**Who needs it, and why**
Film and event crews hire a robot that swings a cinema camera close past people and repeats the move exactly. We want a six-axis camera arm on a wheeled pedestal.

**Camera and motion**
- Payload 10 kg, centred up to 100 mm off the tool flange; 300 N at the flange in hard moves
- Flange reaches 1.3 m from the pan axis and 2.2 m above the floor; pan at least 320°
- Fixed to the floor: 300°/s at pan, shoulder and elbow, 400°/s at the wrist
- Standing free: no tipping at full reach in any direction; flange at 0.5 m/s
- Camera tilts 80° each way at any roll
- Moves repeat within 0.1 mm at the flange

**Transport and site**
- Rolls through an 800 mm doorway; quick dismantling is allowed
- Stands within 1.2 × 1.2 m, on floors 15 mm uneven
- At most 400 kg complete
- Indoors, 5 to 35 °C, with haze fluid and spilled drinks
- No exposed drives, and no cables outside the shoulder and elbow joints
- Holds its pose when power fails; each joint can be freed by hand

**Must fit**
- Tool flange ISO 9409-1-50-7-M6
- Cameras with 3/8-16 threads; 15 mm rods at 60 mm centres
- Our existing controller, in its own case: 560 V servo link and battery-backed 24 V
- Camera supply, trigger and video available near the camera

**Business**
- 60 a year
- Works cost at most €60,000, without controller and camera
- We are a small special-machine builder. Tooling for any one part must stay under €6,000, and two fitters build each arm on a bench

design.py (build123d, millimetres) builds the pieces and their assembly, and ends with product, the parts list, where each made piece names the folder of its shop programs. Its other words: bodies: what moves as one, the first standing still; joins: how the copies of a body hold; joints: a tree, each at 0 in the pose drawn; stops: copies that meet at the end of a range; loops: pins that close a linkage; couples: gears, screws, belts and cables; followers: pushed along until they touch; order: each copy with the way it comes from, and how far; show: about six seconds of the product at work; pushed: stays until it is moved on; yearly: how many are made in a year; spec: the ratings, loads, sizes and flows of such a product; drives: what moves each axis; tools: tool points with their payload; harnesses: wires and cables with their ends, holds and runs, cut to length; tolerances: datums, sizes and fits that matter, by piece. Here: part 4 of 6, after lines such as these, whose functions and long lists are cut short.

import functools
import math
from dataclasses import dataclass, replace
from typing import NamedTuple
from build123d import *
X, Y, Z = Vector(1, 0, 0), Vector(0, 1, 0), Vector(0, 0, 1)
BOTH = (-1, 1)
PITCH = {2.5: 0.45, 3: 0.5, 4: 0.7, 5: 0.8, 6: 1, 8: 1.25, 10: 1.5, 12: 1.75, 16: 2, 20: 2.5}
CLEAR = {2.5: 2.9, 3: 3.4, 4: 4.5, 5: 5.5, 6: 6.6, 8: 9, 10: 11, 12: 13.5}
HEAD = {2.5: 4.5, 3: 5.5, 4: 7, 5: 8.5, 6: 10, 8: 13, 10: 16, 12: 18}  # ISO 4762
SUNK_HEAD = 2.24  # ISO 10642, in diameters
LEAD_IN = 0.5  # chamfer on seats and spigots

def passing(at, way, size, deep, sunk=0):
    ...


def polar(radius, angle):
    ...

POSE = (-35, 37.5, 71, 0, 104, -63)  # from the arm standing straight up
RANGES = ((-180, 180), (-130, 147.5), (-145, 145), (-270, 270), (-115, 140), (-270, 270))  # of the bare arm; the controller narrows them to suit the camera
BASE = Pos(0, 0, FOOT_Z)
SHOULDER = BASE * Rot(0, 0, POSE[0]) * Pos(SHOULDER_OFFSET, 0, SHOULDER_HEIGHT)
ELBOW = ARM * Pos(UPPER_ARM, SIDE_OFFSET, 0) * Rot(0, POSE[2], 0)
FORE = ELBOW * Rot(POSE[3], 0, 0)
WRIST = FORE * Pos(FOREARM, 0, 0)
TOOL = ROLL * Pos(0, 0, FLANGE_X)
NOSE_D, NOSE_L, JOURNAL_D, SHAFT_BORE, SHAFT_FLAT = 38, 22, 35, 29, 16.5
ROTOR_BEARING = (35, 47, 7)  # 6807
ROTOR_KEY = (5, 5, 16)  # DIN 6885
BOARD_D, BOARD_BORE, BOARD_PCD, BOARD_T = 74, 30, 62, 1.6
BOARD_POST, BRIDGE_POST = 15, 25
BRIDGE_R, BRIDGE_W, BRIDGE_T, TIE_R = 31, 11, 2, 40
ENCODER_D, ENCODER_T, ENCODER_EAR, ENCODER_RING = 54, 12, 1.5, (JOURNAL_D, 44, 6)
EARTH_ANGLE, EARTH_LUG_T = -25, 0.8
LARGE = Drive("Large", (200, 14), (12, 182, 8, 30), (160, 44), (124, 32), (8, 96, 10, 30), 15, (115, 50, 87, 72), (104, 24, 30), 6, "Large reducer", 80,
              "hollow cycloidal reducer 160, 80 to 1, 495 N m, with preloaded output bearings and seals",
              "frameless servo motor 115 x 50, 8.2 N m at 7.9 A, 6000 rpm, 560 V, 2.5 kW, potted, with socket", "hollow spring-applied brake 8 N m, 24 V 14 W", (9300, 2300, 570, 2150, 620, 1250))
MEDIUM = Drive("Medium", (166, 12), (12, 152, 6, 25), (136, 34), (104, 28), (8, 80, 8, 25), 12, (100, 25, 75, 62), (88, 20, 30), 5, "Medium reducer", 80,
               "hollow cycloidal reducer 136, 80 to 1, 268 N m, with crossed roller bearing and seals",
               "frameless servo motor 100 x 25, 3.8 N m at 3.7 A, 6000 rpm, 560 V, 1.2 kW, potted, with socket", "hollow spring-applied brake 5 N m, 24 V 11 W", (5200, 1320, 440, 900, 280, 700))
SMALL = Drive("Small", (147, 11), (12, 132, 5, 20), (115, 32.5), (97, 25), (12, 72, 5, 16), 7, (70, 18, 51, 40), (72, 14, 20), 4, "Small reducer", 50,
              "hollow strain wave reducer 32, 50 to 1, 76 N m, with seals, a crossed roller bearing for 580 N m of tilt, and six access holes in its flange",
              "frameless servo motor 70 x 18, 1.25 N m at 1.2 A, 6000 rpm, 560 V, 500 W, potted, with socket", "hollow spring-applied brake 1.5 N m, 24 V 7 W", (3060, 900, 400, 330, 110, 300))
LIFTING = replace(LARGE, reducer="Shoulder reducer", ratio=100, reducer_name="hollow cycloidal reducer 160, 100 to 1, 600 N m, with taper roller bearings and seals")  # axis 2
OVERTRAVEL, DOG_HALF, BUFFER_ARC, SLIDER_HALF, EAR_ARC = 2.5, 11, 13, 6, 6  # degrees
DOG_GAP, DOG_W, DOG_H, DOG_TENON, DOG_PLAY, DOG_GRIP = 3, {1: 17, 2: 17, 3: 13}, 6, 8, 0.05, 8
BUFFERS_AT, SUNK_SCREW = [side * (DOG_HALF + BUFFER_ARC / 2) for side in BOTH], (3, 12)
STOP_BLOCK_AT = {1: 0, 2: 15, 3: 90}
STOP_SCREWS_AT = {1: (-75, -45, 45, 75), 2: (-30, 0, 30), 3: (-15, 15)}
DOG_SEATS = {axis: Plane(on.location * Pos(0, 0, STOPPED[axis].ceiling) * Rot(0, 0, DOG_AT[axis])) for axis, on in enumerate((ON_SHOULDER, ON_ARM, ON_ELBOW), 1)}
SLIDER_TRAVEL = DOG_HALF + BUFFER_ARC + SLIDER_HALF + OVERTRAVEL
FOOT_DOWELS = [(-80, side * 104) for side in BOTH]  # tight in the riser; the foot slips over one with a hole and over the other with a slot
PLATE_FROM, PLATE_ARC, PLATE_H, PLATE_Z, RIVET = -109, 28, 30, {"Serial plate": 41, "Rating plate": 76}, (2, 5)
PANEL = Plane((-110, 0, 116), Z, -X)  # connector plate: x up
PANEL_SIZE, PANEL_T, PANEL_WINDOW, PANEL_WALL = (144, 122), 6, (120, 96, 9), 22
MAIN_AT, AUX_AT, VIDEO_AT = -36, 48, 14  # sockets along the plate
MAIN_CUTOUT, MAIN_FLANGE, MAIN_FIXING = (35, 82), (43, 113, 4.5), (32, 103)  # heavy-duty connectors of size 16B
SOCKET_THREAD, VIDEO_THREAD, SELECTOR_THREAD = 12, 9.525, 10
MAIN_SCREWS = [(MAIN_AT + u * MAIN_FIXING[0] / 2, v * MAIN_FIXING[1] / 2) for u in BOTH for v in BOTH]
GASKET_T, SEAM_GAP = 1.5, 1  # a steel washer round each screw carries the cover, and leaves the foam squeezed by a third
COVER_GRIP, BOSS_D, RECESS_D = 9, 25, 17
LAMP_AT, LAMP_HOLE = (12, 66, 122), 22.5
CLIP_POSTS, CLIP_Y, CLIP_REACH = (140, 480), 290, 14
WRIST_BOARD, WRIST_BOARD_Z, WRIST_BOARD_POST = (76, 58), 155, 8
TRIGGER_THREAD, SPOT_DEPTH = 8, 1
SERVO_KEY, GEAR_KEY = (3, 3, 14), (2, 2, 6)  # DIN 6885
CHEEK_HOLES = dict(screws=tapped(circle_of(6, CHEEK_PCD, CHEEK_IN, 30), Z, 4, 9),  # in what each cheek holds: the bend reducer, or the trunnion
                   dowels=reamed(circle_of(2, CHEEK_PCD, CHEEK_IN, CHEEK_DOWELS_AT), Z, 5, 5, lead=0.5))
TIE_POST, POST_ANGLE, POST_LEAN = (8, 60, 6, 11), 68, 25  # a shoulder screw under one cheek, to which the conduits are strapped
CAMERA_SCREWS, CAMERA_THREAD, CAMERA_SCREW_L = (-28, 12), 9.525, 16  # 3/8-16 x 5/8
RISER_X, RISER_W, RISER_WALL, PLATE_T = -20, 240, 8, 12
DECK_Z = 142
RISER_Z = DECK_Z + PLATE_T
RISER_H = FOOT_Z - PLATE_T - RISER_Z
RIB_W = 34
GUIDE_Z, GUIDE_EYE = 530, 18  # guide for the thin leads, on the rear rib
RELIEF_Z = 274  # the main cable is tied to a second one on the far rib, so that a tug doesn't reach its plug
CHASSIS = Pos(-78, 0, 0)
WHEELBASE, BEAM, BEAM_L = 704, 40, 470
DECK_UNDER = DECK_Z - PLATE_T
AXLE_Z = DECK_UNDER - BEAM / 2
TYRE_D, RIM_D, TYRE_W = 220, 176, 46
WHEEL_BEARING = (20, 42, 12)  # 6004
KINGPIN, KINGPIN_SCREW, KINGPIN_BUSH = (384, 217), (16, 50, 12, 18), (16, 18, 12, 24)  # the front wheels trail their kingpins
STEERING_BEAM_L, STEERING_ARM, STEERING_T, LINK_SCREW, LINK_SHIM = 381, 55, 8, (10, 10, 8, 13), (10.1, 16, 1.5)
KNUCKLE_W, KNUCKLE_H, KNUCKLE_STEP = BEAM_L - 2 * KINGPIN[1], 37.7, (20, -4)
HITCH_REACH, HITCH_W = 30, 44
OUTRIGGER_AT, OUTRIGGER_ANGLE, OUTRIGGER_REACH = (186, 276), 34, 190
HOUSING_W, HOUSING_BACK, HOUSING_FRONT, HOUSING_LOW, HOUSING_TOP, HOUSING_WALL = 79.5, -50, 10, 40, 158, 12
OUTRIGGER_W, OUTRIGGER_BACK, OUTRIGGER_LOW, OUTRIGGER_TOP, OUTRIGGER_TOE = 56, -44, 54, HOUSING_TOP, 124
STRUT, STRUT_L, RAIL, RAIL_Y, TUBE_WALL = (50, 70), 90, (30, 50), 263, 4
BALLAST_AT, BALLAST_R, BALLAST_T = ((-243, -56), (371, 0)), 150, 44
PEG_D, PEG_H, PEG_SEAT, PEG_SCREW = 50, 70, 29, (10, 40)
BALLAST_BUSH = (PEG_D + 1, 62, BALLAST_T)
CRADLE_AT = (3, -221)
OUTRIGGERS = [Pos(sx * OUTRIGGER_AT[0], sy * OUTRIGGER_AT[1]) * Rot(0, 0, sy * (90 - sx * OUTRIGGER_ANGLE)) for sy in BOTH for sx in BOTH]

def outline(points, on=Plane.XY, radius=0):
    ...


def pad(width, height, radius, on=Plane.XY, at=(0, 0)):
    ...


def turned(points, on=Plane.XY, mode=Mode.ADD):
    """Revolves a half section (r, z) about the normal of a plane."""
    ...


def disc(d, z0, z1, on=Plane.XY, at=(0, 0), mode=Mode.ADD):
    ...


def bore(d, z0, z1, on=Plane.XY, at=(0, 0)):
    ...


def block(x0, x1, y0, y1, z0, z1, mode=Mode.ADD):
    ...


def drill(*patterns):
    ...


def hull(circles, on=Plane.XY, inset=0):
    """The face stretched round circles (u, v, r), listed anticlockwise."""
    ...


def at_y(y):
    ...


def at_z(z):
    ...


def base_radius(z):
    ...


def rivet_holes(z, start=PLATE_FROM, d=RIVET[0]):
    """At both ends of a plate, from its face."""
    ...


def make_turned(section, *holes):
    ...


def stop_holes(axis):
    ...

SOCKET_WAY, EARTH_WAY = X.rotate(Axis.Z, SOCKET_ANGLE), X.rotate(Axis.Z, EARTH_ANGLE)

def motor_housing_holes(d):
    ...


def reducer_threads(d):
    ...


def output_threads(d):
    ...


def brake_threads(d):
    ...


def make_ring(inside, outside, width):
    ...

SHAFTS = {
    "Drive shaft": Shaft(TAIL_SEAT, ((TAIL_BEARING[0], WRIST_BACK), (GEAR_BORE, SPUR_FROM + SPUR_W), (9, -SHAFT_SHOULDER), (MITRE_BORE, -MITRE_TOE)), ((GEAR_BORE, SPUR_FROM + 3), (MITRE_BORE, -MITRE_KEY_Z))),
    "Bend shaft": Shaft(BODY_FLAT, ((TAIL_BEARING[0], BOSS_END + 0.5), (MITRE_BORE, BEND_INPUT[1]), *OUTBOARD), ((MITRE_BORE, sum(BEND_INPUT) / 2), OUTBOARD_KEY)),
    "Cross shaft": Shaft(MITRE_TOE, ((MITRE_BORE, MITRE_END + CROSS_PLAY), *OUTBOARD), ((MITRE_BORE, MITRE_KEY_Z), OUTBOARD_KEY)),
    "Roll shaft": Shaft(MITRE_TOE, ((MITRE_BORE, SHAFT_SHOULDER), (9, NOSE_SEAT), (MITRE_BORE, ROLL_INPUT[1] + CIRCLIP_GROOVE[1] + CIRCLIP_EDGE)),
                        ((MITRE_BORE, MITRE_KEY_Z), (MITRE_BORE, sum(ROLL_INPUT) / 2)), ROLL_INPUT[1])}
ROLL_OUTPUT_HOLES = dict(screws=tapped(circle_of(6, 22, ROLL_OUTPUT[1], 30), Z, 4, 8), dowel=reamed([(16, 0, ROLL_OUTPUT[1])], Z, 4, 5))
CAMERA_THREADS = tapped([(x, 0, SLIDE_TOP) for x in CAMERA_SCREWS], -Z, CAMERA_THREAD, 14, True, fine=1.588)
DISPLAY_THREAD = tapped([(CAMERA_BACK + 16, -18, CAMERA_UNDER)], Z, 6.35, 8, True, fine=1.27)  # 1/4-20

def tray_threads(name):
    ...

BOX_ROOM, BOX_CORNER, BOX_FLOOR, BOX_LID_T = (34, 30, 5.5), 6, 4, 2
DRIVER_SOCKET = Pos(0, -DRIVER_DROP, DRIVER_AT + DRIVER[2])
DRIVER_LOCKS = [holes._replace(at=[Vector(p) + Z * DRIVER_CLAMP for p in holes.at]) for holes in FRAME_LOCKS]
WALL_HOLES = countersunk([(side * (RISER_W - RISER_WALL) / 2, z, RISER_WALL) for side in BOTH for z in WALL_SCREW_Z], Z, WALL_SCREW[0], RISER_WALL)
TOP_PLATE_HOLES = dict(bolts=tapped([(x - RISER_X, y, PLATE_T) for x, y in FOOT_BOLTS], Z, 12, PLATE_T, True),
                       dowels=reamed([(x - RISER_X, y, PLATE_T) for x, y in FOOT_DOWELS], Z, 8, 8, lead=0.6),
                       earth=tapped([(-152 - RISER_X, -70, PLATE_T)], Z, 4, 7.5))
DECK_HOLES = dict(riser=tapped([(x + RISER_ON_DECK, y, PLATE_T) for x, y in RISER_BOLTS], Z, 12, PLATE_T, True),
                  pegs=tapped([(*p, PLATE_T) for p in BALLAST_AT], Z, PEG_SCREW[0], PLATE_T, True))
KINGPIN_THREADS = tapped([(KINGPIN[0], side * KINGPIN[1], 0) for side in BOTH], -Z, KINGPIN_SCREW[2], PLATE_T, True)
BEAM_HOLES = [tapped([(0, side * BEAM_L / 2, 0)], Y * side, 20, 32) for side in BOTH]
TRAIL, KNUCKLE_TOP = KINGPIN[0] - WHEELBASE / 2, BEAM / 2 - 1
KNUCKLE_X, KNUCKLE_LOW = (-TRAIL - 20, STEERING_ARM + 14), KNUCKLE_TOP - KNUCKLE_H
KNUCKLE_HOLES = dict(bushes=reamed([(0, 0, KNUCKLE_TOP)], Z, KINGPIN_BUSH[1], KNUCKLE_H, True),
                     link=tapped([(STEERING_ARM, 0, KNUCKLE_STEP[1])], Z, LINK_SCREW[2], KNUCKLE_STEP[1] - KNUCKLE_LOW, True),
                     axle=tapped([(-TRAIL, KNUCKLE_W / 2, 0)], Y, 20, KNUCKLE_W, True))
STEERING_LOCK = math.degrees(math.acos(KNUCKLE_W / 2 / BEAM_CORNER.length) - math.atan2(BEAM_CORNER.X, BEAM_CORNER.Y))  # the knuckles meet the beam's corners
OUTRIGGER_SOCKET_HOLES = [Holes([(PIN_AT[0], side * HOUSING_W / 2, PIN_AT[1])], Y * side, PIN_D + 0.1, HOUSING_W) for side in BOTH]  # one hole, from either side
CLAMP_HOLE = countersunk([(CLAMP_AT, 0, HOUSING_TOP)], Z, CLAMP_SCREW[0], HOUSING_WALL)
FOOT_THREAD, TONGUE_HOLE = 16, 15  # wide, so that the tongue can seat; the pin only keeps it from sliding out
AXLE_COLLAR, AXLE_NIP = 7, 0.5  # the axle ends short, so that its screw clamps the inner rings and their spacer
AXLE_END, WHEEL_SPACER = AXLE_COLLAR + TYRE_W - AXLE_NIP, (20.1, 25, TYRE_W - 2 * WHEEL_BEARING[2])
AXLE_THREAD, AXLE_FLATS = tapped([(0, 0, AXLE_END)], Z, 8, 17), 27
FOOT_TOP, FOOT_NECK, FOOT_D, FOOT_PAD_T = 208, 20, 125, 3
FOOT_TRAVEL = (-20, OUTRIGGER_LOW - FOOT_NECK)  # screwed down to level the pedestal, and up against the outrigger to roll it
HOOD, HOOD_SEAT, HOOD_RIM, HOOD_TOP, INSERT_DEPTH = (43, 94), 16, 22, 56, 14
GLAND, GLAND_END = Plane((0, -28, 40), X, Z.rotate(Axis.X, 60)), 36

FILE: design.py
def make_main_socket():
    """With its two locking levers, drawn shut."""
    with BuildPart() as socket:
        extrude(pad(*MAIN_FLANGE[:2], 4), MAIN_FLANGE[2])
        extrude(pad(*HOOD, 6), HOOD_SEAT)
        extrude(pad(MAIN_CUTOUT[0] - 1, MAIN_CUTOUT[1] - 1, 2, at_z(-INSERT_DEPTH)), INSERT_DEPTH + HOOD_RIM)
        for side in BOTH:
            lever = [(0.2, MAIN_FLANGE[2]), (3, MAIN_FLANGE[2]), (3, HOOD_RIM + 4), (0.6, HOOD_RIM + 4), (-0.6, HOOD_RIM), (0.2, HOOD_RIM)]
            extrude(outline([(side * (HOOD[1] / 2 + y), z) for y, z in lever], Plane.YZ), 11, both=True)
        drill(passing([(u - MAIN_AT, v, MAIN_FLANGE[2]) for u, v in MAIN_SCREWS], Z, 4, MAIN_FLANGE[2]))
    return socket.part


def make_main_plug():
    with BuildPart() as plug:
        extrude(pad(*HOOD, 6, at_z(HOOD_SEAT)), HOOD_RIM - HOOD_SEAT)
        loft([pad(HOOD[0] - 4, HOOD[1] - 4, 6, at_z(HOOD_RIM)), pad(HOOD[0] - 9, HOOD[1] - 12, 8, at_z(HOOD_TOP))])
        turned([(0, 0), (14, 0), (14, GLAND_END, 3), (0, GLAND_END)], GLAND)
        extrude(outline([polar(17.3, 30 + 60 * k) for k in range(6)], GLAND.offset(20)), 8, dir=GLAND.z_dir)
        extrude(pad(MAIN_CUTOUT[0] - 0.8, MAIN_CUTOUT[1] - 0.8, 2, at_z(HOOD_SEAT)), HOOD_RIM - HOOD_SEAT, mode=Mode.SUBTRACT)
    return plug.part


VIDEO_REAR, VIDEO_PLUG_END = 13, 30
VIDEO_BAYONET = [(4.8, 5), (4.8, 9), (5.3, 9), (4.8, 12), (4.8, 15), (0, 15)]


def make_video_socket():
    return make_turned([(0, -VIDEO_REAR), (VIDEO_THREAD / 2, -VIDEO_REAR), (VIDEO_THREAD / 2, 0), (6.5, 0), (6.5, 3), (4.8, 3), *VIDEO_BAYONET[1:]])


def make_video_plug():
    return make_turned([*VIDEO_BAYONET, (0, VIDEO_PLUG_END), (3.5, VIDEO_PLUG_END), (5, 18), (7, 18, 0.5), (7, 5, 0.5)])


SELECTOR_REAR, BUTTON_REAR = 14, 18


def make_brake_selector():
    return make_turned([(0, -SELECTOR_REAR), (10, -SELECTOR_REAR), (10, 0), (SELECTOR_THREAD / 2, 0), (SELECTOR_THREAD / 2, 10), (3, 10), (3, 16, 0.5), (0, 16)])


def make_selector_knob():
    return make_turned([(2.98, 10.5), (9, 10.5), (8, 18, 1), (0, 18), (0, 16), (2.98, 16)])


def make_release_button():
    return make_turned([(0, -BUTTON_REAR), (SOCKET_THREAD / 2, -BUTTON_REAR), (SOCKET_THREAD / 2, 0), (7.5, 0), (7.5, 2, 0.5), (4.5, 2), (4.5, 1), (0, 1)])


def make_panel_socket():
    with BuildPart() as socket:
        disc(SOCKET_THREAD, -8, 12)
        extrude(outline([polar(9.2, 60 * k) for k in range(6)]), 4, dir=Z)
    return socket.part


ROUND_PLUG_END = 36


def make_round_plug():
    return make_turned([(6, 5), (7.5, 5, 0.5), (7.5, 18), (6.5, 19), (6.5, 29), (4.5, ROUND_PLUG_END), (0, ROUND_PLUG_END), (0, 12), (6, 12)])


TRIGGER_REAR = 7


def make_trigger_socket():
    with BuildPart() as socket:
        disc(TRIGGER_THREAD, -TRIGGER_REAR, 9)
        extrude(outline([polar(6.3, 60 * k) for k in range(6)]), 3, dir=Z)
    return socket.part


class AngledPlug(NamedTuple):
    """section: its coupling and head. Its barrel lies along x, at a height over the socket's seat."""
    section: list
    barrel: float
    height: float
    reach: float


ANGLED_PLUGS = {"Supply plug": AngledPlug([(6, 5), (9, 5, 0.5), (9, 14, 0.5), (7, 14), (7, 28, 2), (0, 28), (0, 12), (6, 12)], 11, 20, 22),
                "Angled video plug": AngledPlug([*VIDEO_BAYONET, (0, 28), (5.5, 28, 1), (5.5, 17), (7, 17, 0.5), (7, 5, 0.5)], 9, 22, 30),
                "Trigger plug": AngledPlug([(4, 4), (5.5, 4, 0.5), (5.5, 11, 0.5), (4.5, 11), (4.5, 21, 1), (0, 21), (0, 9), (4, 9)], 8, 15.5, 32)}
SIDE_SOCKETS = dict(supply=("Panel socket", "Supply plug", "M12 4", -85), video=("Video socket", "Angled video plug", "BNC", -68),
                    trigger=("Trigger socket", "Trigger plug", "M8 4", -62))  # socket, plug, kind, and the way that its lead hangs


def make_angled_plug(name):
    section, barrel, height, reach = ANGLED_PLUGS[name]
    with BuildPart() as plug:
        turned(section)
        turned([(0, 0), (barrel / 2, 0), (barrel / 2, reach - 10), (barrel / 2 - 1.5, reach), (0, reach)], Plane((0, 0, height), Y, X))
    return plug.part


def make_rating_plate(z):
    section = outline([(base_radius(height) + out, height) for height, out in ((z, 0), (z, 0.8), (z + PLATE_H, 0.8), (z + PLATE_H, 0))], Plane.XZ)
    with BuildPart() as plate:
        revolve(section, Axis.Z, PLATE_ARC)
        drill(*rivet_holes(z, 0, RIVET[0] + 0.3))
    return plate.part


def make_plate_rivet():
    shank = RIVET[0] / 2 + 0.02
    return make_turned([(0, -RIVET[1]), (shank, -RIVET[1], 0.3), (shank, 0), (1.8, 0), (1.8, 1.2, 0.8), (0, 1.2)])


def make_warning_lamp():
    with BuildPart() as lamp:
        disc(44, 0, 20)
        fillet(lamp.edges().sort_by(Axis.Z)[-1], 13)
        disc(22, -18, 0)
    return lamp.part


def make_nut(size, across, height):
    with BuildPart() as nut:
        with BuildSketch():
            RegularPolygon(across / 2, 6, major_radius=False)
            Circle(size / 2, mode=Mode.SUBTRACT)
        extrude(amount=height)
    return nut.part


CLIP_BORE = 9.5


def make_p_clip():
    """Its screw is on the origin; the bundle runs along x."""
    with BuildPart() as clip:
        disc(CLIP_BORE + 5, -6, 6, Plane.YZ, (CLIP_REACH, CLIP_BORE / 2 + 2.5))
        block(-6, 6, -6, CLIP_REACH, 0, 1.6)
        bore(CLIP_BORE, -6, 6, Plane.YZ, (CLIP_REACH, CLIP_BORE / 2 + 2.5))
        bore(CLEAR[5], 0, 2)
    return clip.part


def make_grommet():
    return make_turned([(2.5, -1.5, 0.5), (5.5, -1.5, 0.5), (5.5, 0), (4, 0), (4, BOX_FLOOR), (5.5, BOX_FLOOR), (5.5, BOX_FLOOR + 1.5, 0.5), (2.5, BOX_FLOOR + 1.5, 0.5)])


def make_standoff(length):
    with BuildPart() as standoff:
        with BuildSketch():
            RegularPolygon(2.75, 6, major_radius=False)
        extrude(amount=length)
        disc(3, -6, 0)
        bore(3, length - 7, length)
    return standoff.part


def make_screw(size, length, head=None):
    across, high = head or (HEAD[size], size)
    with BuildPart() as screw:
        turned([(0, -length), (size / 2, -length, min(0.6, 0.12 * size)), (size / 2, 0), (across / 2, 0), (across / 2, high, 0.1 * high), (0, high)])
        with BuildSketch(at_z(high)):
            RegularPolygon({3: 2.5, 4: 3, 5: 4, 6: 5, 8: 6, 10: 8, 12: 10}[size] / 2, 6, major_radius=False)
        extrude(amount=-0.55 * high, mode=Mode.SUBTRACT)
    return screw.part


def make_sunk_screw(size, length):
    """ISO 10642; the head's top is z = 0."""
    rim = SUNK_HEAD * size / 2
    with BuildPart() as screw:
        turned([(0, -length), (size / 2, -length, min(0.6, 0.12 * size)), (size / 2, size / 2 - rim), (rim, 0), (0, 0)])
        with BuildSketch():
            RegularPolygon(size / 3, 6, major_radius=False)
        extrude(amount=-0.36 * size, mode=Mode.SUBTRACT)
    return screw.part


def make_shoulder_screw(d, length, size, threaded):
    """ISO 7379; the shoulder stands on z = 0."""
    across, high, key = {8: (13, 5.5, 4), 10: (16, 7, 5), 16: (24, 10, 8)}[d]
    with BuildPart() as screw:
        turned([(0, -threaded), (size / 2, -threaded, 0.6), (size / 2, 0), (d / 2 - 0.01, 0), (d / 2 - 0.01, length), (across / 2, length), (across / 2, length + high, 0.8), (0, length + high)])
        with BuildSketch(at_z(length + high)):
            RegularPolygon(key / 2, 6, major_radius=False)
        extrude(amount=-0.6 * high, mode=Mode.SUBTRACT)
    return screw.part


def make_earth_screw():
    with BuildPart() as screw:
        add(Pos(0, 0, 1) * make_screw(4, 8))
        disc(8, 0, 1)
    return screw.part


def make_set_screw(size, length):
    with BuildPart() as screw:
        turned([(0, -length), (size / 2, -length, 0.7), (size / 2, 0), (0, 0)])
        with BuildSketch():
            RegularPolygon(size / 4, 6, major_radius=False)
        extrude(amount=-0.5 * size, mode=Mode.SUBTRACT)
    return screw.part


def make_pin(size, length):
    return make_turned([(0, 0), (size / 2, 0, LEAD_IN), (size / 2, length, LEAD_IN), (0, length)])


def make_dowel(size, length):
    """m6, a light drive fit; each is shut in at both ends."""
    return make_pin(size + 0.01, length)


DIAMOND_PLAY = 0.03  # of its head, e8; with lands an eighth of the size wide, the holes' distance may be 0.1 off


def make_diamond_pin(size, shank, head):
    """Its shank lies below z = 0. Its head is relieved and bears only along y, so that it sets a piece's angle and leaves the centring to a pilot or a round dowel.
    Like the dowels, it has a shank ground to m6 and is shut in at both ends."""
    dowel, r = Pos(0, 0, -shank) * make_dowel(size, shank + head), (size - DIAMOND_PLAY) / 2
    half = [(size, size / 2), (size / 16, size / 2), (3 * size / 8, 0)]
    with BuildPart() as pin:
        add(dowel)
        turned([(r, 0), (size, 0), (size, head), (r, head)], mode=Mode.SUBTRACT)
        for side in BOTH:
            extrude(outline([(side * x, y) for x, y in half + [(x, -y) for x, y in half[1::-1]]]), head, dir=Z, mode=Mode.SUBTRACT)
    return pin.part


def make_key(key):
    """Lies along z, on x = 0."""
    with BuildPart() as piece:
        extrude(hull([(0, side * (key[2] - key[0]) / 2, key[0] / 2) for side in BOTH], Plane.YZ), key[1], dir=X)
    return piece.part


def make_inner_ring(bearing):
    return make_ring(bearing[0], bearing[0] + 0.32 * (bearing[1] - bearing[0]), bearing[2])


def make_outer_ring(bearing):
    """With its balls and shields."""
    inner, outer, width = (bearing[0] + 0.32 * (bearing[1] - bearing[0])) / 2 + 0.02, bearing[1] / 2, bearing[2]
    land = outer - 0.16 * (bearing[1] - bearing[0])
    return make_turned([(inner, 0.3), (land, 0.3), (land, 0), (outer, 0, 0.3), (outer, width, 0.3), (land, width), (land, width - 0.3), (inner, width - 0.3)])


def make_ballast_plate():
    with BuildPart() as plate:
        with BuildSketch():
            RegularPolygon(BALLAST_R, 12, rotation=15)
        extrude(amount=BALLAST_T)
        chamfer(plate.faces().filter_by(Axis.Z).edges(), 4)
        for z in (0, BALLAST_T):  # a sunk field between rim and hub
            with BuildSketch(at_z(z)):
                RegularPolygon(BALLAST_R - 14, 12, rotation=15)
                Circle(PEG_D - 12, mode=Mode.SUBTRACT)
            extrude(amount=1.5, both=True, mode=Mode.SUBTRACT)
        bore(BALLAST_BUSH[1] - 0.05, 0, BALLAST_T)  # the bush comes pressed in
        for side in BOTH:  # grips
            extrude(outline([(side * x, y) for x, y in ((88, -48), (116, -30), (116, 30), (88, 48))], radius=12), BALLAST_T, dir=Z, mode=Mode.SUBTRACT)
    return plate.part


# ================================================================ the list of pieces
PIECES, PLACES, BODIES, JOINS, JOINTS, COUPLES, LOOPS, MEETS = {}, {}, {"stand": []}, [], [], [], [], []
ORDER, BENCH = [], []  # the arm is built and wired on a bench, with its base open below, and then hoisted onto the riser
CAST, ALLOY, STEEL, SHAFT_STEEL = "aluminium A356", "aluminium 6061-T6", "mild steel S235", "alloy steel 42CrMo4"
PAINT, POWDER, BLACK, SILVER, BLUE = "#1d2124 paint", "#22201e paint", "#17181a anodised aluminium", "aluminium", "#1b5fa8 anodised aluminium"


def threads(*patterns):
    return [{"male": False, "d": h.d, "pitch": h.pitch, "from": list(Vector(p)), "to": list(Vector(p) - h.way * h.deep)} for h in patterns for p in h.at]


def thread(d, pitch, z0, z1, male=True, on=Pos()):
    return [{"male": male, "d": d, "pitch": pitch, "from": list(on.position + Z * z0), "to": list(on.position + Z * z1)}]


def made(material, finish, *names):
    for name in names:
        PIECES[name] = {"folder": name.lower().replace(" ", "_"), "material": material, "finish": finish}


def bought(name, what, material, finish, grams=None, **more):
    PIECES[name] = {"bought": what, "material": material, "finish": finish, **({"grams": grams} if grams else {}), **more}


made(CAST, PAINT, "Base", "Shoulder", "Shoulder cover", "Upper arm", "Arm cover", "Elbow", "Elbow cover", "Forearm")  # heat-treated to T6 before they are milled
made(STEEL, POWDER, "Deck", "Axle beam", "Steering beam", "Kingpin plate", "Steering knuckle", "Track rod", "Side rail", "Chassis strut", "Outrigger socket",
     "Riser wall", "Riser end wall", "Riser rib", "Riser top", "Riser foot", "Lead guide", "Guide gusset")
made(ALLOY, SILVER, "Wrist fork", "Wrist cap", "Tilting body", "Mitre carrier", "Trunnion", "Motor plate", "Forearm adapter", "Harness bridge", "Ballast peg")
made(ALLOY, BLACK, "Connector plate", "Rod hanger", "Camera bracket", "Slide jaw", "Camera slide", "Rod clamp", "Accessory tray", "Junction box", "Junction lid")
made("aluminium 7075-T6", "#22201e anodised aluminium", "Outrigger")
made("aluminium 5052-H32", SILVER, "Harness stay", "Plug bracket")
made(ALLOY, BLUE, "Locking collar")
made(SHAFT_STEEL, "steel", "Spur gear", "Motor pinion", *SHAFTS)
STOPS = {1: "Stop track", 2: "Shoulder stop", 3: "Elbow stop"}
made(SHAFT_STEEL, "zinc steel", "Stub axle", "Stop slider", *STOPS.values(), "Large stop dog", "Medium stop dog")
made("aluminium 1050-H14", SILVER, "Large stop buffer", "Medium stop buffer")
made("stainless steel 303", "stainless steel", "Tool flange")
made("foam", "#9a9c9e rubber", "Shoulder gasket", "Elbow gasket", "Arm gasket", "Panel gasket")  # closed-cell NBR sponge
made("FR4", "green plastic", "Joint board", "Wrist board")
made(ALLOY, BLACK, "End frame")
made(ALLOY, SILVER, "Bearing retainer")
PIECES["Stub axle"]["threads"] = thread(20, 2.5, -6, -28)
PIECES["Axle beam"]["threads"] = threads(*BEAM_HOLES)
PIECES["Steering knuckle"]["threads"] = threads(KNUCKLE_HOLES["axle"])
for size in (LARGE, LIFTING, MEDIUM, SMALL):
    bought(f"{size.reducer} housing", size.reducer_name, "alloy steel", "grey steel", size.grams[0], threads=threads(reducer_threads(size)))
    bought(f"{size.reducer} output", size.reducer_name, "bearing steel", "bright steel", size.grams[1], threads=threads(output_threads(size)))
    bought(f"{size.reducer} input", size.reducer_name, "alloy steel", "bright steel", size.grams[2])
for size in (LARGE, MEDIUM, SMALL):
    made(ALLOY, SILVER, f"{size.name} motor housing")
    made(SHAFT_STEEL, "steel", f"{size.name} rotor shaft")
    made("PA12", "white plastic", f"{size.name} cable liner")
    bought(f"{size.name} stator", size.motor_name, "electrical steel and copper", "copper", size.grams[3])
    bought(f"{size.name} rotor", size.motor_name, "steel with magnets", "nickel", size.grams[4])
    bought(f"{size.name} brake body", size.brake_name, "steel", "zinc steel", 0.88 * size.grams[5], threads=threads(brake_threads(size)))
    bought(f"{size.name} brake disc", size.brake_name, "steel with linings", "blackened steel", 0.12 * size.grams[5])
bought("Motor socket", "Mini-Fit 2x2 motor receptacle, 600 V 9 A, crimped to the stator's leads", "PA6 V0", "white plastic", 6)
ENCODER = "hollow-shaft absolute encoder kit, bore 35, 19 bits a turn and 65536 turns without a battery, shielded against brake fields, SPI, 5 V"
bought("Encoder ring", ENCODER, "steel", "blackened steel", 25)
bought("Encoder head", ENCODER, "steel and FR4", "zinc steel", 45)
STOP_SCREWS = {LARGE.bolts[2:]: "Track screw", MEDIUM.bolts[2:]: "Stop screw"}
for (size, length), name in STOP_SCREWS.items():
    bought(name, f"low head socket screw DIN 7984 M{size}x{length}, class 10.9", "alloy steel", "blackened steel", threads=thread(size, PITCH[size], 0, -length))
bought("Liner bush", "snap bushing for a 30 mm hole, panel 1.6, bore 25.5", "PA6", "black plastic")
bought("Earth screw", "earth screw M4x8 with captive toothed washer", "steel", "zinc steel", threads=thread(4, 0.7, 0, -7))
SERVO = "AC servo motor 40 mm, 0.45 N m, 8000 rpm, wound for 560 V, with 0.35 N m 24 V 6 W brake, shaft seal and 20 bit multi-turn encoder, 5 V, addressable on RS-485"
bought("Wrist servo", SERVO, "aluminium and steel", "black paint", 780)
bought("Servo shaft", SERVO, "steel", "bright steel", 22)
for name, what, grams, fixed, turning in (
        ("Bend", "flat hat strain wave reducer 20, 80 to 1, 27 N m, with crossed roller bearing and seals", (270, 190, 60), [CHEEK_HOLES["screws"]], []),
        ("Roll", "flat strain wave reducer 17, 50 to 1, 12 N m, with crossed roller bearing and seals", (250, 170, 40), [], [ROLL_OUTPUT_HOLES["screws"]])):
    for part, weight, holes in zip(("housing", "output", "input"), grams, (fixed, turning, [])):
        bought(f"{name} reducer {part}", what, "bearing steel", "bright steel", weight, threads=threads(*holes))
bought("Mitre gear", "mitre gear, module 1, 20 teeth, bore 6 with keyway, case-hardened and ground", "hardened steel", "blackened steel")
bought("Mitre spacer", "spacer ring 6 x 8 x 3", "steel", "steel")
bought("Tail shim", "shim ring 9 x 11 x 0.5", "steel", "steel")  # picked to take up the end play of a drive shaft or the bend shaft
bought("Circlip", "shaft circlip DIN 471 6 x 0.7, groove 5.7 x 0.8", "spring steel", "blackened steel", flexible=True)
bought("Cheek dowel", "dowel pin ISO 8735 5x20, with a thread for pulling", "hardened steel", "bright steel")
bought("Cheek diamond pin", "diamond locating pin 5, shank 15 and head 5, with a thread for pulling", "hardened steel", "bright steel")
bought("Plate diamond pin", "diamond locating pin 4, shank 5 and head 4.5", "hardened steel", "bright steel")
bought("Output dowel", "diamond locating pin 6, shank 6 and head 10", "hardened steel", "bright steel")
for name, (d, length, size, threaded) in (("Kingpin", KINGPIN_SCREW), ("Link screw", LINK_SCREW), ("Tie post", TIE_POST)):
    bought(name, f"shoulder screw {d} x {length}, M{size}, ISO 7379, 12.9", "alloy steel", "blackened steel", threads=thread(size, PITCH[size], 0, -threaded))
bought("Kingpin bush", "flanged composite bush 16 x 18 x 12, flange 24", "steel with bronze and PTFE", "bronze")
bought("Link shim", "shim ring DIN 988 10 x 16 x 1.5", "steel", "steel")
bought("Hitch pin", "headed drop pin 12 x 50", "stainless steel", "stainless steel")
bought("Wheel centre", "heavy-duty wheel 220 x 46, elastic rubber on an aluminium centre, 450 kg", "aluminium", "#8e9094 aluminium", 1500)
bought("Tyre", "heavy-duty wheel 220 x 46, elastic rubber on an aluminium centre, 450 kg", "rubber NR", "#2a2826 rubber", 750)
bought("Wheel spacer", "spacer sleeve 20 x 25 x 22", "steel", "zinc steel")
FOOT = "levelling foot M16 x 190, class 8.8, with hexagon end, captive in a bolt-down plate 125 on a rubber grip pad, 15 kN, 8 kN of pull"
bought("Levelling foot", FOOT, "steel", "zinc steel", 1200, threads=thread(FOOT_THREAD, 2, 22, FOOT_TOP - 18))
bought("Foot pad", FOOT, "rubber NBR", "black rubber", 45)
bought("Locking pin", "ball lock pin 12 x 80, round handle, stainless, 62 kN double shear", "stainless steel", BLUE, 107)
WEIGHT = "twelve-sided weight plate 20 kg with two grips and a steel bush, bore 51"
bought("Ballast plate", WEIGHT, "cast iron", "#303032 paint", 19660)
bought("Ballast bush", WEIGHT, "stainless steel", "stainless steel", 340)
bought("Wheel cradle", "ribbed rubber wheel cradle 250 x 64", "rubber NR", "#1c1c1c rubber", 650)
bought("Main socket", "heavy-duty bulkhead socket size 16B, male crimp insert 32 EE, 32 contacts and earth to its shell, 500 V AC 16 A, two levers", "aluminium", "#3a3d40 paint", 230)
bought("Main plug", "heavy-duty hood plug size 16B, female crimp insert 32 EE, 32 contacts and earth to its shell, 500 V AC 16 A, with EMC gland M25", "aluminium", "#55585c paint", 300)
bought("Video socket", "insulated BNC bulkhead socket, 75 ohm, 3/8-32, with solder cup and tag", "brass", "nickel", 10, threads=thread(VIDEO_THREAD, 0.794, 0, -VIDEO_REAR))
bought("Video nut", "panel nut 3/8-32", "brass", "nickel", threads=thread(VIDEO_THREAD, 0.794, 0, 2.5, False))
bought("Video plug", "BNC cable plug, 75 ohm", "brass", "nickel", 12)
bought("Brake selector", "sealed rotary switch, 1 pole, off and 6 ways, 28 V 2 A, M10 bush, solder lugs", "PA6", "black plastic", 12, threads=thread(SELECTOR_THREAD, 0.75, 0, 10))
bought("Selector nut", "panel nut M10x0.75", "brass", "nickel", threads=thread(SELECTOR_THREAD, 0.75, 0, 2.5, False))
bought("Selector knob", "push-on knob 18 for a 6 mm shaft", "PA6", "black plastic")
bought("Release button", "panel push button 12 mm, momentary, sunk in its bezel, 36 V 2 A", "stainless steel", "stainless steel", 6, threads=thread(SOCKET_THREAD, 1, 0, -12))
bought("Panel socket", "panel socket M12x1 with solder cups", "brass", "nickel", 14, threads=thread(SOCKET_THREAD, 1, 0, -8) + thread(SOCKET_THREAD, 1, 5, 12))
bought("Round plug", "cable plug M12x1", "brass", "nickel", 22, threads=thread(SOCKET_THREAD, 1, 5, 12, False))
bought("Supply plug", "right-angle cable plug M12x1", "brass", "nickel", 26, threads=thread(SOCKET_THREAD, 1, 5, 12, False))
bought("Angled video plug", "right-angle BNC cable plug, 75 ohm, with boot", "brass", "#2c3338 paint", 16)
bought("Trigger socket", "panel socket M8x1 with solder cups", "brass", "nickel", 6, threads=thread(TRIGGER_THREAD, 1, 0, -TRIGGER_REAR) + thread(TRIGGER_THREAD, 1, 4, 9))
bought("Trigger plug", "right-angle cable plug M8x1", "brass and TPU", "black plastic", 9, threads=thread(TRIGGER_THREAD, 1, 4, 9, False))
bought("Rating plate", "self-adhesive aluminium plate 57 x 30", "aluminium", "#6c7074 aluminium")
bought("Serial plate", "self-adhesive aluminium plate 57 x 30, black", "aluminium", "#33383e aluminium")
bought("Plate rivet", "round head grooved pin ISO 8746 2x5", "steel", "zinc steel")
bought("Warning lamp", "LED dome lamp 44 mm, red, 24 V 1 W, M22x1.5, with sealing ring", "PC", "#e0182d plastic", 35, threads=thread(22, 1.5, 0, -18))
bought("Lamp nut", "panel nut M22x1.5", "brass", "nickel", threads=thread(22, 1.5, 0, 5, False))
bought("P-clip", "cushioned loop clamp for a 9.5 mm bundle, M5", "steel with rubber", "black rubber", 7)
for name, length in (("Board standoff", BOARD_POST), ("Bridge standoff", BRIDGE_POST), ("Wrist standoff", WRIST_BOARD_POST)):
    bought(name, f"hexagon standoff M3 x {length}, male and female", "brass", "nickel", threads=thread(3, 0.5, 0, -6) + thread(3, 0.5, length, length - 7, False))
bought("Camera", "cinema camera body in a cage, EF bayonet, two battery seats, 15 V 60 W", "aluminium", "#1b1c1e paint", 1500, threads=threads(CAMERA_THREADS, DISPLAY_THREAD))
bought("Lens", "cine prime lens, EF bayonet, geared focus and iris rings", "aluminium and glass", "#121314 paint", 1100)
bought("Battery", "clip-on camera battery 14.4 V 35 Wh, with protection and thermistor", "PC", "#3c3936 plastic", 220)
bought("Camera display", "wireless camera status display with 1/4-20 stud", "PC", "#3a5068 plastic", 30, threads=thread(6.35, 1.27, 0, -6))
bought("Lens motor", "lens motor with 15 mm rod clamp, 15 V", "aluminium", BLACK, 210)
bought("Lens rod", "15 mm camera rod, 110 long", "aluminium", BLACK, 30)
bought("Camera screw", "camera screw 3/8-16 x 16", "stainless steel", "stainless steel", threads=thread(CAMERA_THREAD, 1.588, 0, -CAMERA_SCREW_L))
bought("Supply converter", "DC converter 24 V to 15 V, 100 W, with screw terminals", "aluminium", "#2c2b2a paint", 260, threads=threads(tray_threads("converter")))
bought("Lens driver", "lens motor driver and camera interface, 15 V, with lugs for 8 mm rods and an M12 socket", "aluminium", BLACK, 120,
       threads=threads(*DRIVER_LOCKS) + thread(SOCKET_THREAD, 1, 5, 12, on=DRIVER_SOCKET))
bought("Cable cleat", "screw-on cable cleat 16 x 26", "aluminium", SILVER, 8)
bought("Loom strap", "hook-and-loop strap 12 mm", "fabric webbing", "#b9b6b0 plastic", 6)
bought("Wrist strap", "hook-and-loop strap 12 mm", "fabric webbing", "#b9b6b0 plastic", 2)
bought("Cage rod", "ground rod 8 h6, 112 long", "stainless steel", "stainless steel")
bought("Axle washer", "large washer ISO 7093 M8", "steel", "zinc steel")
bought("Panel washer", "shim ring DIN 988 4 x 8 x 1", "steel", "steel")
bought("Socket nut", "panel nut M12x1", "brass", "nickel", threads=thread(SOCKET_THREAD, 1, 0, 3, False))
bought("Access plug", "rubber plug 11 x 8 for a 10 mm hole", "rubber NBR", "black rubber")
bought("Grommet", "rubber grommet for an 8 mm hole, panel 4, bore 5", "rubber NBR", "black rubber")
bought("Cap seal", "ORING 40x1.5", "rubber NBR", "black rubber")
for name, key in (("Rotor key", ROTOR_KEY), ("Gear key", GEAR_KEY)):
    bought(name, "parallel key DIN 6885 A {} x {} x {}".format(*key), "steel C45", "steel")
for name, what in (("Rotor bearing", "sealed ball bearing 6807, 35 x 47 x 7"), ("Wheel bearing", "BEARING 6004"), ("Trunnion bearing", "sealed ball bearing 6807, 35 x 47 x 7"),
                   ("Mitre bearing", "BEARING 6801"), ("Shaft bearing", "BEARING 686"), ("Tail bearing", "BEARING 685")):
    for ring in ("inner", "outer"):
        bought(f"{name} {ring}", what, "bearing steel", "bright steel")
PIECES.update({name: {"bought": what} for name, what in (
    ("Clamp screw", "ISO10642 M12x30"), ("Wall screw", "ISO10642 M3x16"), ("Sunk screw", "ISO10642 M3x12"), ("Foot dowel", "ISO2338 8x16"), ("Plate dowel", "ISO2338 4x10"),
    ("Seam washer", "ISO7089 M5"), ("Drain plug", "ISO4026 M8x10"), ("Grease plug", "ISO4026 M5x6"), ("Rod screw", "ISO4026 M5x12"), ("Frame screw", "ISO4026 M4x6"))})


# ================================================================ putting it together: each copy's place, body and step
def point(frame, *p):
    return list((frame * Pos(*p)).position)


def way(frame, direction):
    return list((frame * Pos(direction)).position - frame.position)


def copy_of(piece, body, place):
    PLACES.setdefault(piece, []).append(place)
    name = f"{piece}-{len(PLACES[piece])}"
    BODIES.setdefault(body, []).append(name)
    return name


def step(steps, names, frame, direction, travel, **more):
    steps.append({"put": names, "from": way(frame, direction), "travel": travel, **more} if steps else {"put": names})


def put(steps, piece, body, place, direction=Z, travel=40, **joins):
    """One copy. It comes from direction, in its own coordinates; joins: kind=the copy or copies that it is joined to."""
    name = copy_of(piece, body, place)
    step(steps, [name], place, direction, travel)
    for kind, others in joins.items():
        JOINS.extend([name, other, kind] for other in ([others] if isinstance(others, str) else others))
    return name


def put_group(steps, name, group, frame, direction, travel):
    steps.append({"group": name, "steps": group})
    step(steps, ["@" + name], frame, direction, travel)


def at_holes(frame, holes, lift=0):
    return [frame * Plane(Vector(p) + holes.way * lift, z_dir=holes.way).location for p in holes.at]


def put_in(steps, piece, body, frame, holes, lift=0, travel=20):
    names = [copy_of(piece, body, place) for place in at_holes(frame, holes, lift)]
    step(steps, names, frame, holes.way, travel)
    return names

def screws(steps, body, frame, holes, size, length, lift=0, path=()):
    """Class 10.9, set with thread locker, as all nuts and stub axles are. path: the way out of a hollow link, move by move."""
    PIECES[f"Screw M{size}x{length}"] = {"bought": f"ISO4762 M{size}x{length}"}
    names = put_in(steps, f"Screw M{size}x{length}", body, frame, holes, lift, length + 2)
    if path:
        steps[-1] = {"put": names, "path": [way(frame, move) for move in path]}


EARTHS = {}


def put_earth(steps, name, body, frame, holes, out):
    """out: the way that its wire leaves."""
    EARTHS[name] = (*put_in(steps, "Earth screw", body, frame, holes, EARTH_LUG_T, 10), frame, holes, out)


def bearing(steps, piece, place, inner_body, outer_body, direction=Z, travel=30):
    rings = [copy_of(f"{piece} inner", inner_body, place), copy_of(f"{piece} outer", outer_body, place)]
    step(steps, rings, place, direction, travel)
    return rings


def press(*pairs):
    JOINS.extend([a, b, "press"] for a, b in pairs)


def put_key(steps, piece, key, body, frame, radius, z):
    """The hub shuts it in."""
    put(steps, piece, body, frame * Pos(radius - 0.6 * key[1], 0, z), X, 10)


def hinge(name, on, moves, frame, axis=Z, **more):
    JOINTS.append({"name": name, "type": "hinge", "on": on, "moves": moves, "at": point(frame, 0, 0, 0), "axis": way(frame, axis), **more})


def stops(joint, travel, *pairs):
    MEETS.extend({"joint": joint, "at": side * travel, "between": list(pair)} for side, pair in zip(BOTH, pairs))


LINKS = ("stand", "shoulder", "upper arm", "elbow", "forearm", "tilting body", "flange")
for k, (frame, axis) in enumerate(((BASE, Z), (SHOULDER, Y), (ELBOW, Y), (FORE, X), (WRIST, Y), (TOOL, Z))):
    hinge(f"axis {k + 1}", LINKS[k], LINKS[k + 1], frame, axis, range=[end - POSE[k] for end in RANGES[k]])
for wrist_axis in JOINTS[-2:]:  # while one of the coupled wrist axes runs, the other motors hold theirs
    wrist_axis["after"] = {other["name"]: 0 for other in JOINTS if other is not wrist_axis}


KNUCKLES = {-1: "right knuckle", 1: "left knuckle"}


def build_steering(beam):
    places, knuckles = {side: CHASSIS * Pos(KINGPIN[0], side * KINGPIN[1], AXLE_Z) for side in BOTH}, []
    for side, body in KNUCKLES.items():
        group = []
        knuckles.append(put(group, "Steering knuckle", body, places[side]))
        for z, turn in ((KNUCKLE_TOP, 0), (KNUCKLE_LOW, 180)):
            put(group, "Kingpin bush", body, places[side] * Pos(0, 0, z) * Rot(turn, 0, 0), press=knuckles[-1])
        put_group(ORDER, body, group, CHASSIS, Y * side, 50)
    put_in(ORDER, "Kingpin", "stand", CHASSIS * Pos(0, 0, DECK_UNDER), KINGPIN_THREADS, travel=70)
    for side, body in KNUCKLES.items():
        put(ORDER, "Link shim", body, at_holes(places[side], KNUCKLE_HOLES["link"])[0])
    rod_at = CHASSIS * Pos(KINGPIN[0] + STEERING_ARM, 0, AXLE_Z + KNUCKLE_STEP[1] + LINK_SHIM[2])
    rod = put(ORDER, "Track rod", "track rod", rod_at, X)
    for side, body in KNUCKLES.items():
        put_in(ORDER, "Link screw", body, places[side], KNUCKLE_HOLES["link"], travel=30)
    put(ORDER, "Hitch pin", "track rod", rod_at * Pos(HITCH_REACH, 0, STEERING_T), Z, 60, rests=rod)
    hinge("steering", "stand", KNUCKLES[-1], places[-1], range=[-STEERING_LOCK, STEERING_LOCK])
    hinge(KNUCKLES[1], "stand", KNUCKLES[1], places[1])
    hinge("track rod", KNUCKLES[-1], "track rod", PLACES["Link screw"][0])
    LOOPS.append({"between": ["track rod", KNUCKLES[1]], "at": point(PLACES["Link screw"][1], 0, 0, LINK_SCREW[1] / 2), "axis": list(Z)})
    stops("steering", STEERING_LOCK, *((knuckle, beam) for knuckle in knuckles))


def build_chassis():
    """The frame is MIG welded upside down on its deck."""
    deck = put(ORDER, "Deck", "stand", CHASSIS * Pos(0, 0, DECK_UNDER))
    put(ORDER, "Axle beam", "stand", CHASSIS * Pos(-WHEELBASE / 2, 0, AXLE_Z), -Z, weld=deck)
    beam = put(ORDER, "Steering beam", "stand", CHASSIS * Pos(KINGPIN[0], 0, AXLE_Z), -Z, weld=deck)
    put(ORDER, "Kingpin plate", "stand", CHASSIS * Pos(KINGPIN[0], 0, DECK_UNDER - BEAM - STEERING_T), -Z, weld=beam)
    sockets = []
    for place in OUTRIGGERS:
        strut = put(ORDER, "Chassis strut", "stand", CHASSIS * place * Pos(HOUSING_BACK - STRUT_L / 2, 0, DECK_UNDER - STRUT[1] / 2), -Z, weld=deck)
        sockets.append(put(ORDER, "Outrigger socket", "stand", CHASSIS * place, X, 90, weld=[deck, strut]))
    for turn, ends in ((180, sockets[:2]), (0, sockets[2:])):
        put(ORDER, "Side rail", "stand", CHASSIS * Rot(0, 0, turn) * Pos(0, RAIL_Y, DECK_Z - RAIL[1] / 2), Z, 80, weld=[deck, *ends])
    build_steering(beam)
    for k, (end, side) in enumerate((end, side) for end in BOTH for side in BOTH):
        carrier = KNUCKLES[side] if end > 0 else "stand"
        axle_at, body, wheel = CHASSIS * Plane((end * WHEELBASE / 2, side * BEAM_L / 2, AXLE_Z), X, Y * side).location, f"wheel {k + 1}", []
        hub = axle_at * Pos(0, 0, AXLE_COLLAR) * Rot(0, 0, -20)
        put(ORDER, "Stub axle", carrier, axle_at)
        centre, tyre = copy_of("Wheel centre", body, hub), copy_of("Tyre", body, hub)
        step(wheel, [centre, tyre], hub, Z, 0)
        for z, direction in ((0, -Z), (TYRE_W - WHEEL_BEARING[2], Z)):
            press((bearing(wheel, "Wheel bearing", hub * Pos(0, 0, z), carrier, body, direction)[1], centre))
            if z == 0:
                put(wheel, "Wheel spacer", carrier, hub * Pos(0, 0, WHEEL_BEARING[2]))
        put_group(ORDER, body, wheel, hub, Z, 50)
        put(ORDER, "Axle washer", carrier, axle_at * Pos(0, 0, AXLE_END + AXLE_NIP))
        screws(ORDER, carrier, axle_at, AXLE_THREAD, 8, 16, AXLE_NIP + 2)
        hinge(body, carrier, body, hub)
    for k, (place, socket, inward) in enumerate(zip(OUTRIGGERS, sockets, (1, 0, 0, 1)), 1):
        frame, leg, spindle, lock = CHASSIS * place, [], f"foot {k}", f"collar {k}"
        arm, toe = put(leg, "Outrigger", "stand", frame), frame * Pos(OUTRIGGER_REACH, 0, 0)
        foot = [copy_of(piece, spindle, toe) for piece in ("Levelling foot", "Foot pad")]
        step(leg, foot, frame, -Z, 160)
        JOINS.append([*foot, "glue"])  # as it is sold
        collar = put(leg, "Locking collar", lock, toe * Pos(0, 0, OUTRIGGER_TOE), Z, 110)
        pitch = PITCH[FOOT_THREAD]
        down, up = (360 * travel / pitch for travel in FOOT_TRAVEL)
        screw = dict(frame=toe * Pos(0, 0, OUTRIGGER_TOE), type="screw", pitch=pitch, holds_by=[collar, arm])
        hinge(spindle, "stand", spindle, range=[down, up], after={lock: -down}, **screw)
        hinge(lock, spindle, lock, range=[0, -down], **screw)
        put_group(ORDER, arm.lower(), leg, frame, X, 50)
        hole = OUTRIGGER_SOCKET_HOLES[inward]
        put(ORDER, "Locking pin", "stand", frame * Plane(hole.at[0], Z, hole.way).location, Z, 95, snap=socket)  # its balls lock behind the far cheek until its button is pressed
        put_in(ORDER, "Clamp screw", "stand", frame, CLAMP_HOLE, travel=35)


def build_riser():
    frame, riser = Pos(RISER_X, 0, RISER_Z), []
    foot = put(riser, "Riser foot", "stand", frame * Pos(0, 0, -PLATE_T))
    walls, ribs = [], []
    for turn in range(0, 360, 90):
        place = frame * Rot(0, 0, turn) * at_y(RISER_WALL - RISER_W / 2).location
        walls.append(put(riser, "Riser end wall" if turn % 180 else "Riser wall", "stand", place, weld=[foot, *walls[-1:]]))
    JOINS.append([walls[0], walls[-1], "weld"])
    for place in PLACES["Riser end wall"]:
        put_in(riser, "Wall screw", "stand", place, WALL_HOLES)
    for turn, wall in zip(range(-90, 270, 90), walls):
        ribs.append(put(riser, "Riser rib", "stand", frame * Rot(0, 0, turn) * Pos(RISER_W / 2, 0, 0) * at_y(PLATE_T / 2).location, X, weld=[foot, wall]))
    top = put(riser, "Riser top", "stand", frame * Pos(0, 0, RISER_H), weld=walls + ribs)
    for rib, z in ((3, GUIDE_Z), (2, RELIEF_Z)):
        place = frame * Rot(0, 0, 90 * rib - 90) * Pos(RISER_W / 2 + RIB_W, 0, z - RISER_Z)
        guide = put(riser, "Lead guide", "stand", place, X, weld=ribs[rib])
        put(riser, "Guide gusset", "stand", place * at_y(PLATE_T / 2 + RISER_WALL).location, X, weld=[ribs[rib], guide])
    put_group(ORDER, "riser", riser, frame, Z, 40)
    for side in BOTH:
        row = DECK_HOLES["riser"]._replace(at=[p for p in DECK_HOLES["riser"].at if p[1] * side > 0])
        screws(ORDER, "stand", CHASSIS * Pos(0, 0, DECK_UNDER), row, 12, 25, PLATE_T, [Z * 50, Y * side * 320])
    for at in BALLAST_AT:
        put(ORDER, "Ballast peg", "stand", CHASSIS * Pos(*at, DECK_Z))
    screws(ORDER, "stand", CHASSIS * Pos(0, 0, DECK_UNDER), DECK_HOLES["pegs"], *PEG_SCREW, PEG_SEAT)
    for at in BALLAST_AT:
        below = "Deck-1"
        for layer in range(2):
            place = CHASSIS * Pos(*at, DECK_Z + layer * BALLAST_T)
            weight = [copy_of(piece, "stand", place) for piece in ("Ballast plate", "Ballast bush")]
            step(ORDER, weight, place, Z, 80)
            JOINS.extend([[weight[0], below, "rests"], [weight[1], weight[0], "press"]])
            below = weight[0]
    put(ORDER, "Wheel cradle", "stand", CHASSIS * Pos(*CRADLE_AT, DECK_Z), rests="Deck-1")
    for at in FOOT_DOWELS:
        put(ORDER, "Foot dowel", "stand", BASE * Pos(*at, -TOP_PLATE_HOLES["dowels"].deep), press=top)
    put_earth(ORDER, "riser", "stand", frame * Pos(0, 0, RISER_H), TOP_PLATE_HOLES["earth"], Y)


MODULES = {}


def put_stop(axis, d, seat_at):
    """Gives back the reducer's holes that it leaves free. The two under the slider stay empty; ten screws hold three times the peak torque."""
    link, place, bolts = LINKS[axis - 1], seat_at * Rot(0, 0, STOP_BLOCK_AT[axis]), d.seat_holes(Plane.XY)
    fixed = put(BENCH, STOPS[axis], link, place)
    put_in(BENCH, STOP_SCREWS[d.bolts[2:]], link, place, stop_holes(axis), travel=45)
    if axis == 1:
        slider = put(BENCH, "Stop slider", "stop slider", place)
        hinge("stop slider", link, "stop slider", place, range=[-SLIDER_TRAVEL, SLIDER_TRAVEL])
        stops("stop slider", SLIDER_TRAVEL, (slider, fixed), (slider, fixed))
    return bolts._replace(at=[p for p in bolts.at if p.get_angle(X.rotate(Axis.Z, STOP_BLOCK_AT[axis])) > max(STOP_SCREWS_AT[axis]) + EAR_ARC])


def build_drive(axis, d, seat_at, output_at, sense=1):
    """One module, built on the bench and screwed into its link. sense: whether its output looks along the axis."""
    link, driven, rotor, module = LINKS[axis - 1], LINKS[axis], f"rotor {axis}", []
    unit = [copy_of(f"{d.reducer} {part}", body, place) for part, body, place in (("housing", link, seat_at), ("output", driven, output_at), ("input", rotor, seat_at))]
    step(module, unit, seat_at, Z, 0)
    spindle, case = [], []
    shaft = put(spindle, f"{d.name} rotor shaft", rotor, seat_at)
    put_key(spindle, "Rotor key", ROTOR_KEY, rotor, seat_at, NOSE_D / 2, d.key_z)
    magnets = put(spindle, f"{d.name} rotor", rotor, seat_at, -Z, 120, glue=shaft)
    inner, outer = bearing(spindle, "Rotor bearing", seat_at * Pos(0, 0, d.case_floor - ROTOR_BEARING[2]), rotor, link, -Z, 50)
    put_group(module, rotor, spindle, seat_at, -Z, 30)
    housing = put(case, f"{d.name} motor housing", link, seat_at)
    stator = put(case, f"{d.name} stator", link, seat_at, Z, 80, glue=housing)
    holes = motor_housing_holes(d)
    socket_at = seat_at * Plane(holes["leads"].at[0], -Z, SOCKET_WAY).location
    socket = put(case, "Motor socket", link, socket_at)
    screws(case, link, seat_at, holes["socket"], 3, 6, 1.5)
    put_earth(case, f"earth{axis}", link, seat_at, holes["earth"], -Z)
    put_group(module, f"stator {axis}", case, seat_at, -Z, 130)
    press((inner, shaft))
    JOINS.extend(([shaft, unit[2], "glue"], [outer, housing, "glue"]))  # a retaining compound that a puller parts; the key carries the torque
    screws(module, link, seat_at, reducer_threads(d), d.case_bolt, 16, 8)
    step(module, [copy_of(f"{d.name} brake body", link, seat_at), copy_of(f"{d.name} brake disc", rotor, seat_at)], seat_at, -Z, 40)
    brake = BODIES[link][-1]
    screws(module, link, seat_at, holes["brake"], 4, d.brake[2], d.brake[1])
    put(module, "Encoder ring", rotor, seat_at * Pos(0, 0, d.shaft_end), -Z, glue=shaft)
    put(module, "Encoder head", link, seat_at * Pos(0, 0, d.brake_end), -Z)
    put_in(module, "Board standoff", link, seat_at, brake_threads(d), ENCODER_EAR)
    board = put(module, "Joint board", link, seat_at * Pos(0, 0, d.board_z) * Rot(180, 0, 0))
    put(module, "Liner bush", link, PLACES["Joint board"][-1], snap=board)
    posts = brake_threads(d)
    put_in(module, "Bridge standoff", link, seat_at, posts._replace(at=posts.at[::2]), ENCODER_EAR + BOARD_POST + BOARD_T)
    screws(module, link, seat_at, posts._replace(at=posts.at[1:2]), 3, 6, ENCODER_EAR + BOARD_POST + BOARD_T)
    bridge = put(module, "Harness bridge", link, seat_at * Pos(0, 0, d.bridge_z - BRIDGE_T), -Z)
    screws(module, link, seat_at, posts._replace(at=posts.at[::2]), 3, 6, d.brake_end - d.bridge_z + BRIDGE_T)
    put(module, f"{d.name} cable liner", driven, output_at, Z, 200)
    put_group(BENCH, f"drive {axis}", module, seat_at, Z, 240)
    bolts = put_stop(axis, d, seat_at) if axis in STOPS else d.seat_holes(Plane.XY)
    screws(BENCH, link, seat_at, bolts, *d.bolts[2:], d.flange[1])  # over a film of flange sealant
    hinge(rotor, link, rotor, seat_at, Z * sense)
    COUPLES.append({"follows": rotor, "drive": f"axis {axis}", "ratio": -d.ratio, "between": [unit[2], unit[1]], "unit": True})
    MODULES[axis] = dict(size=d, at=seat_at, stator=stator, rotor=magnets, socket=socket, socket_at=socket_at, brake=brake, board=board, bridge=bridge)


def put_link(piece, body, frame, d, on, holes, path=()):
    link = []
    casting = put(link, piece, body, frame)
    put(link, "Output dowel", body, frame * Plane(holes["dowel"].at[0], on.x_dir, -on.z_dir).location, press=casting)
    if "stop" in holes:
        axis = LINKS.index(body)
        dog_at = frame * DOG_SEATS[axis].location
        put(link, f"{d.name} stop dog", body, dog_at, -Z, 80)
        screws(link, body, frame, holes["stop"], 5, 16, DOG_GRIP, [on.z_dir * -90])
        for angle in BUFFERS_AT:
            put(link, f"{d.name} stop buffer", body, dog_at * Rot(0, 0, angle), -Z, 80)
        put_in(link, "Sunk screw", body, frame, holes["buffers"], DOG_H, 80)
    put_group(BENCH, body, link, frame, on.z_dir, 70)
    screws(BENCH, body, frame, holes["output"], *d.output_bolts[2:], path=path)


def put_cover(name, body, frame, seam, holes):
    put(BENCH, f"{name} gasket", body, frame * seam.location, Z, 150)
    put_in(BENCH, "Seam washer", body, frame, holes["seam"])
    cover = []
    put(cover, f"{name} cover", body, frame)
    if name == "Shoulder":
        put(cover, "Warning lamp", body, frame * Pos(LAMP_AT))
        put(cover, "Lamp nut", body, frame * Pos(LAMP_AT) * Pos(0, 0, -11), -Z, 15)
    put_group(BENCH, f"{body} cover", cover, frame, seam.z_dir, 150)
    screws(BENCH, body, frame, holes["seam"], 5, 20, SEAM_GAP + COVER_GRIP)


def put_video_socket(steps, body, frame, at, thickness):
    put(steps, "Video socket", body, frame * Pos(*at, thickness))
    put(steps, "Video nut", body, frame * Pos(*at) * Rot(180, 0, 0))


PANEL_AT = BASE * PANEL.offset(SEAM_GAP).location
MAIN_SOCKET = PANEL_AT * Pos(MAIN_AT, 0, PANEL_T)
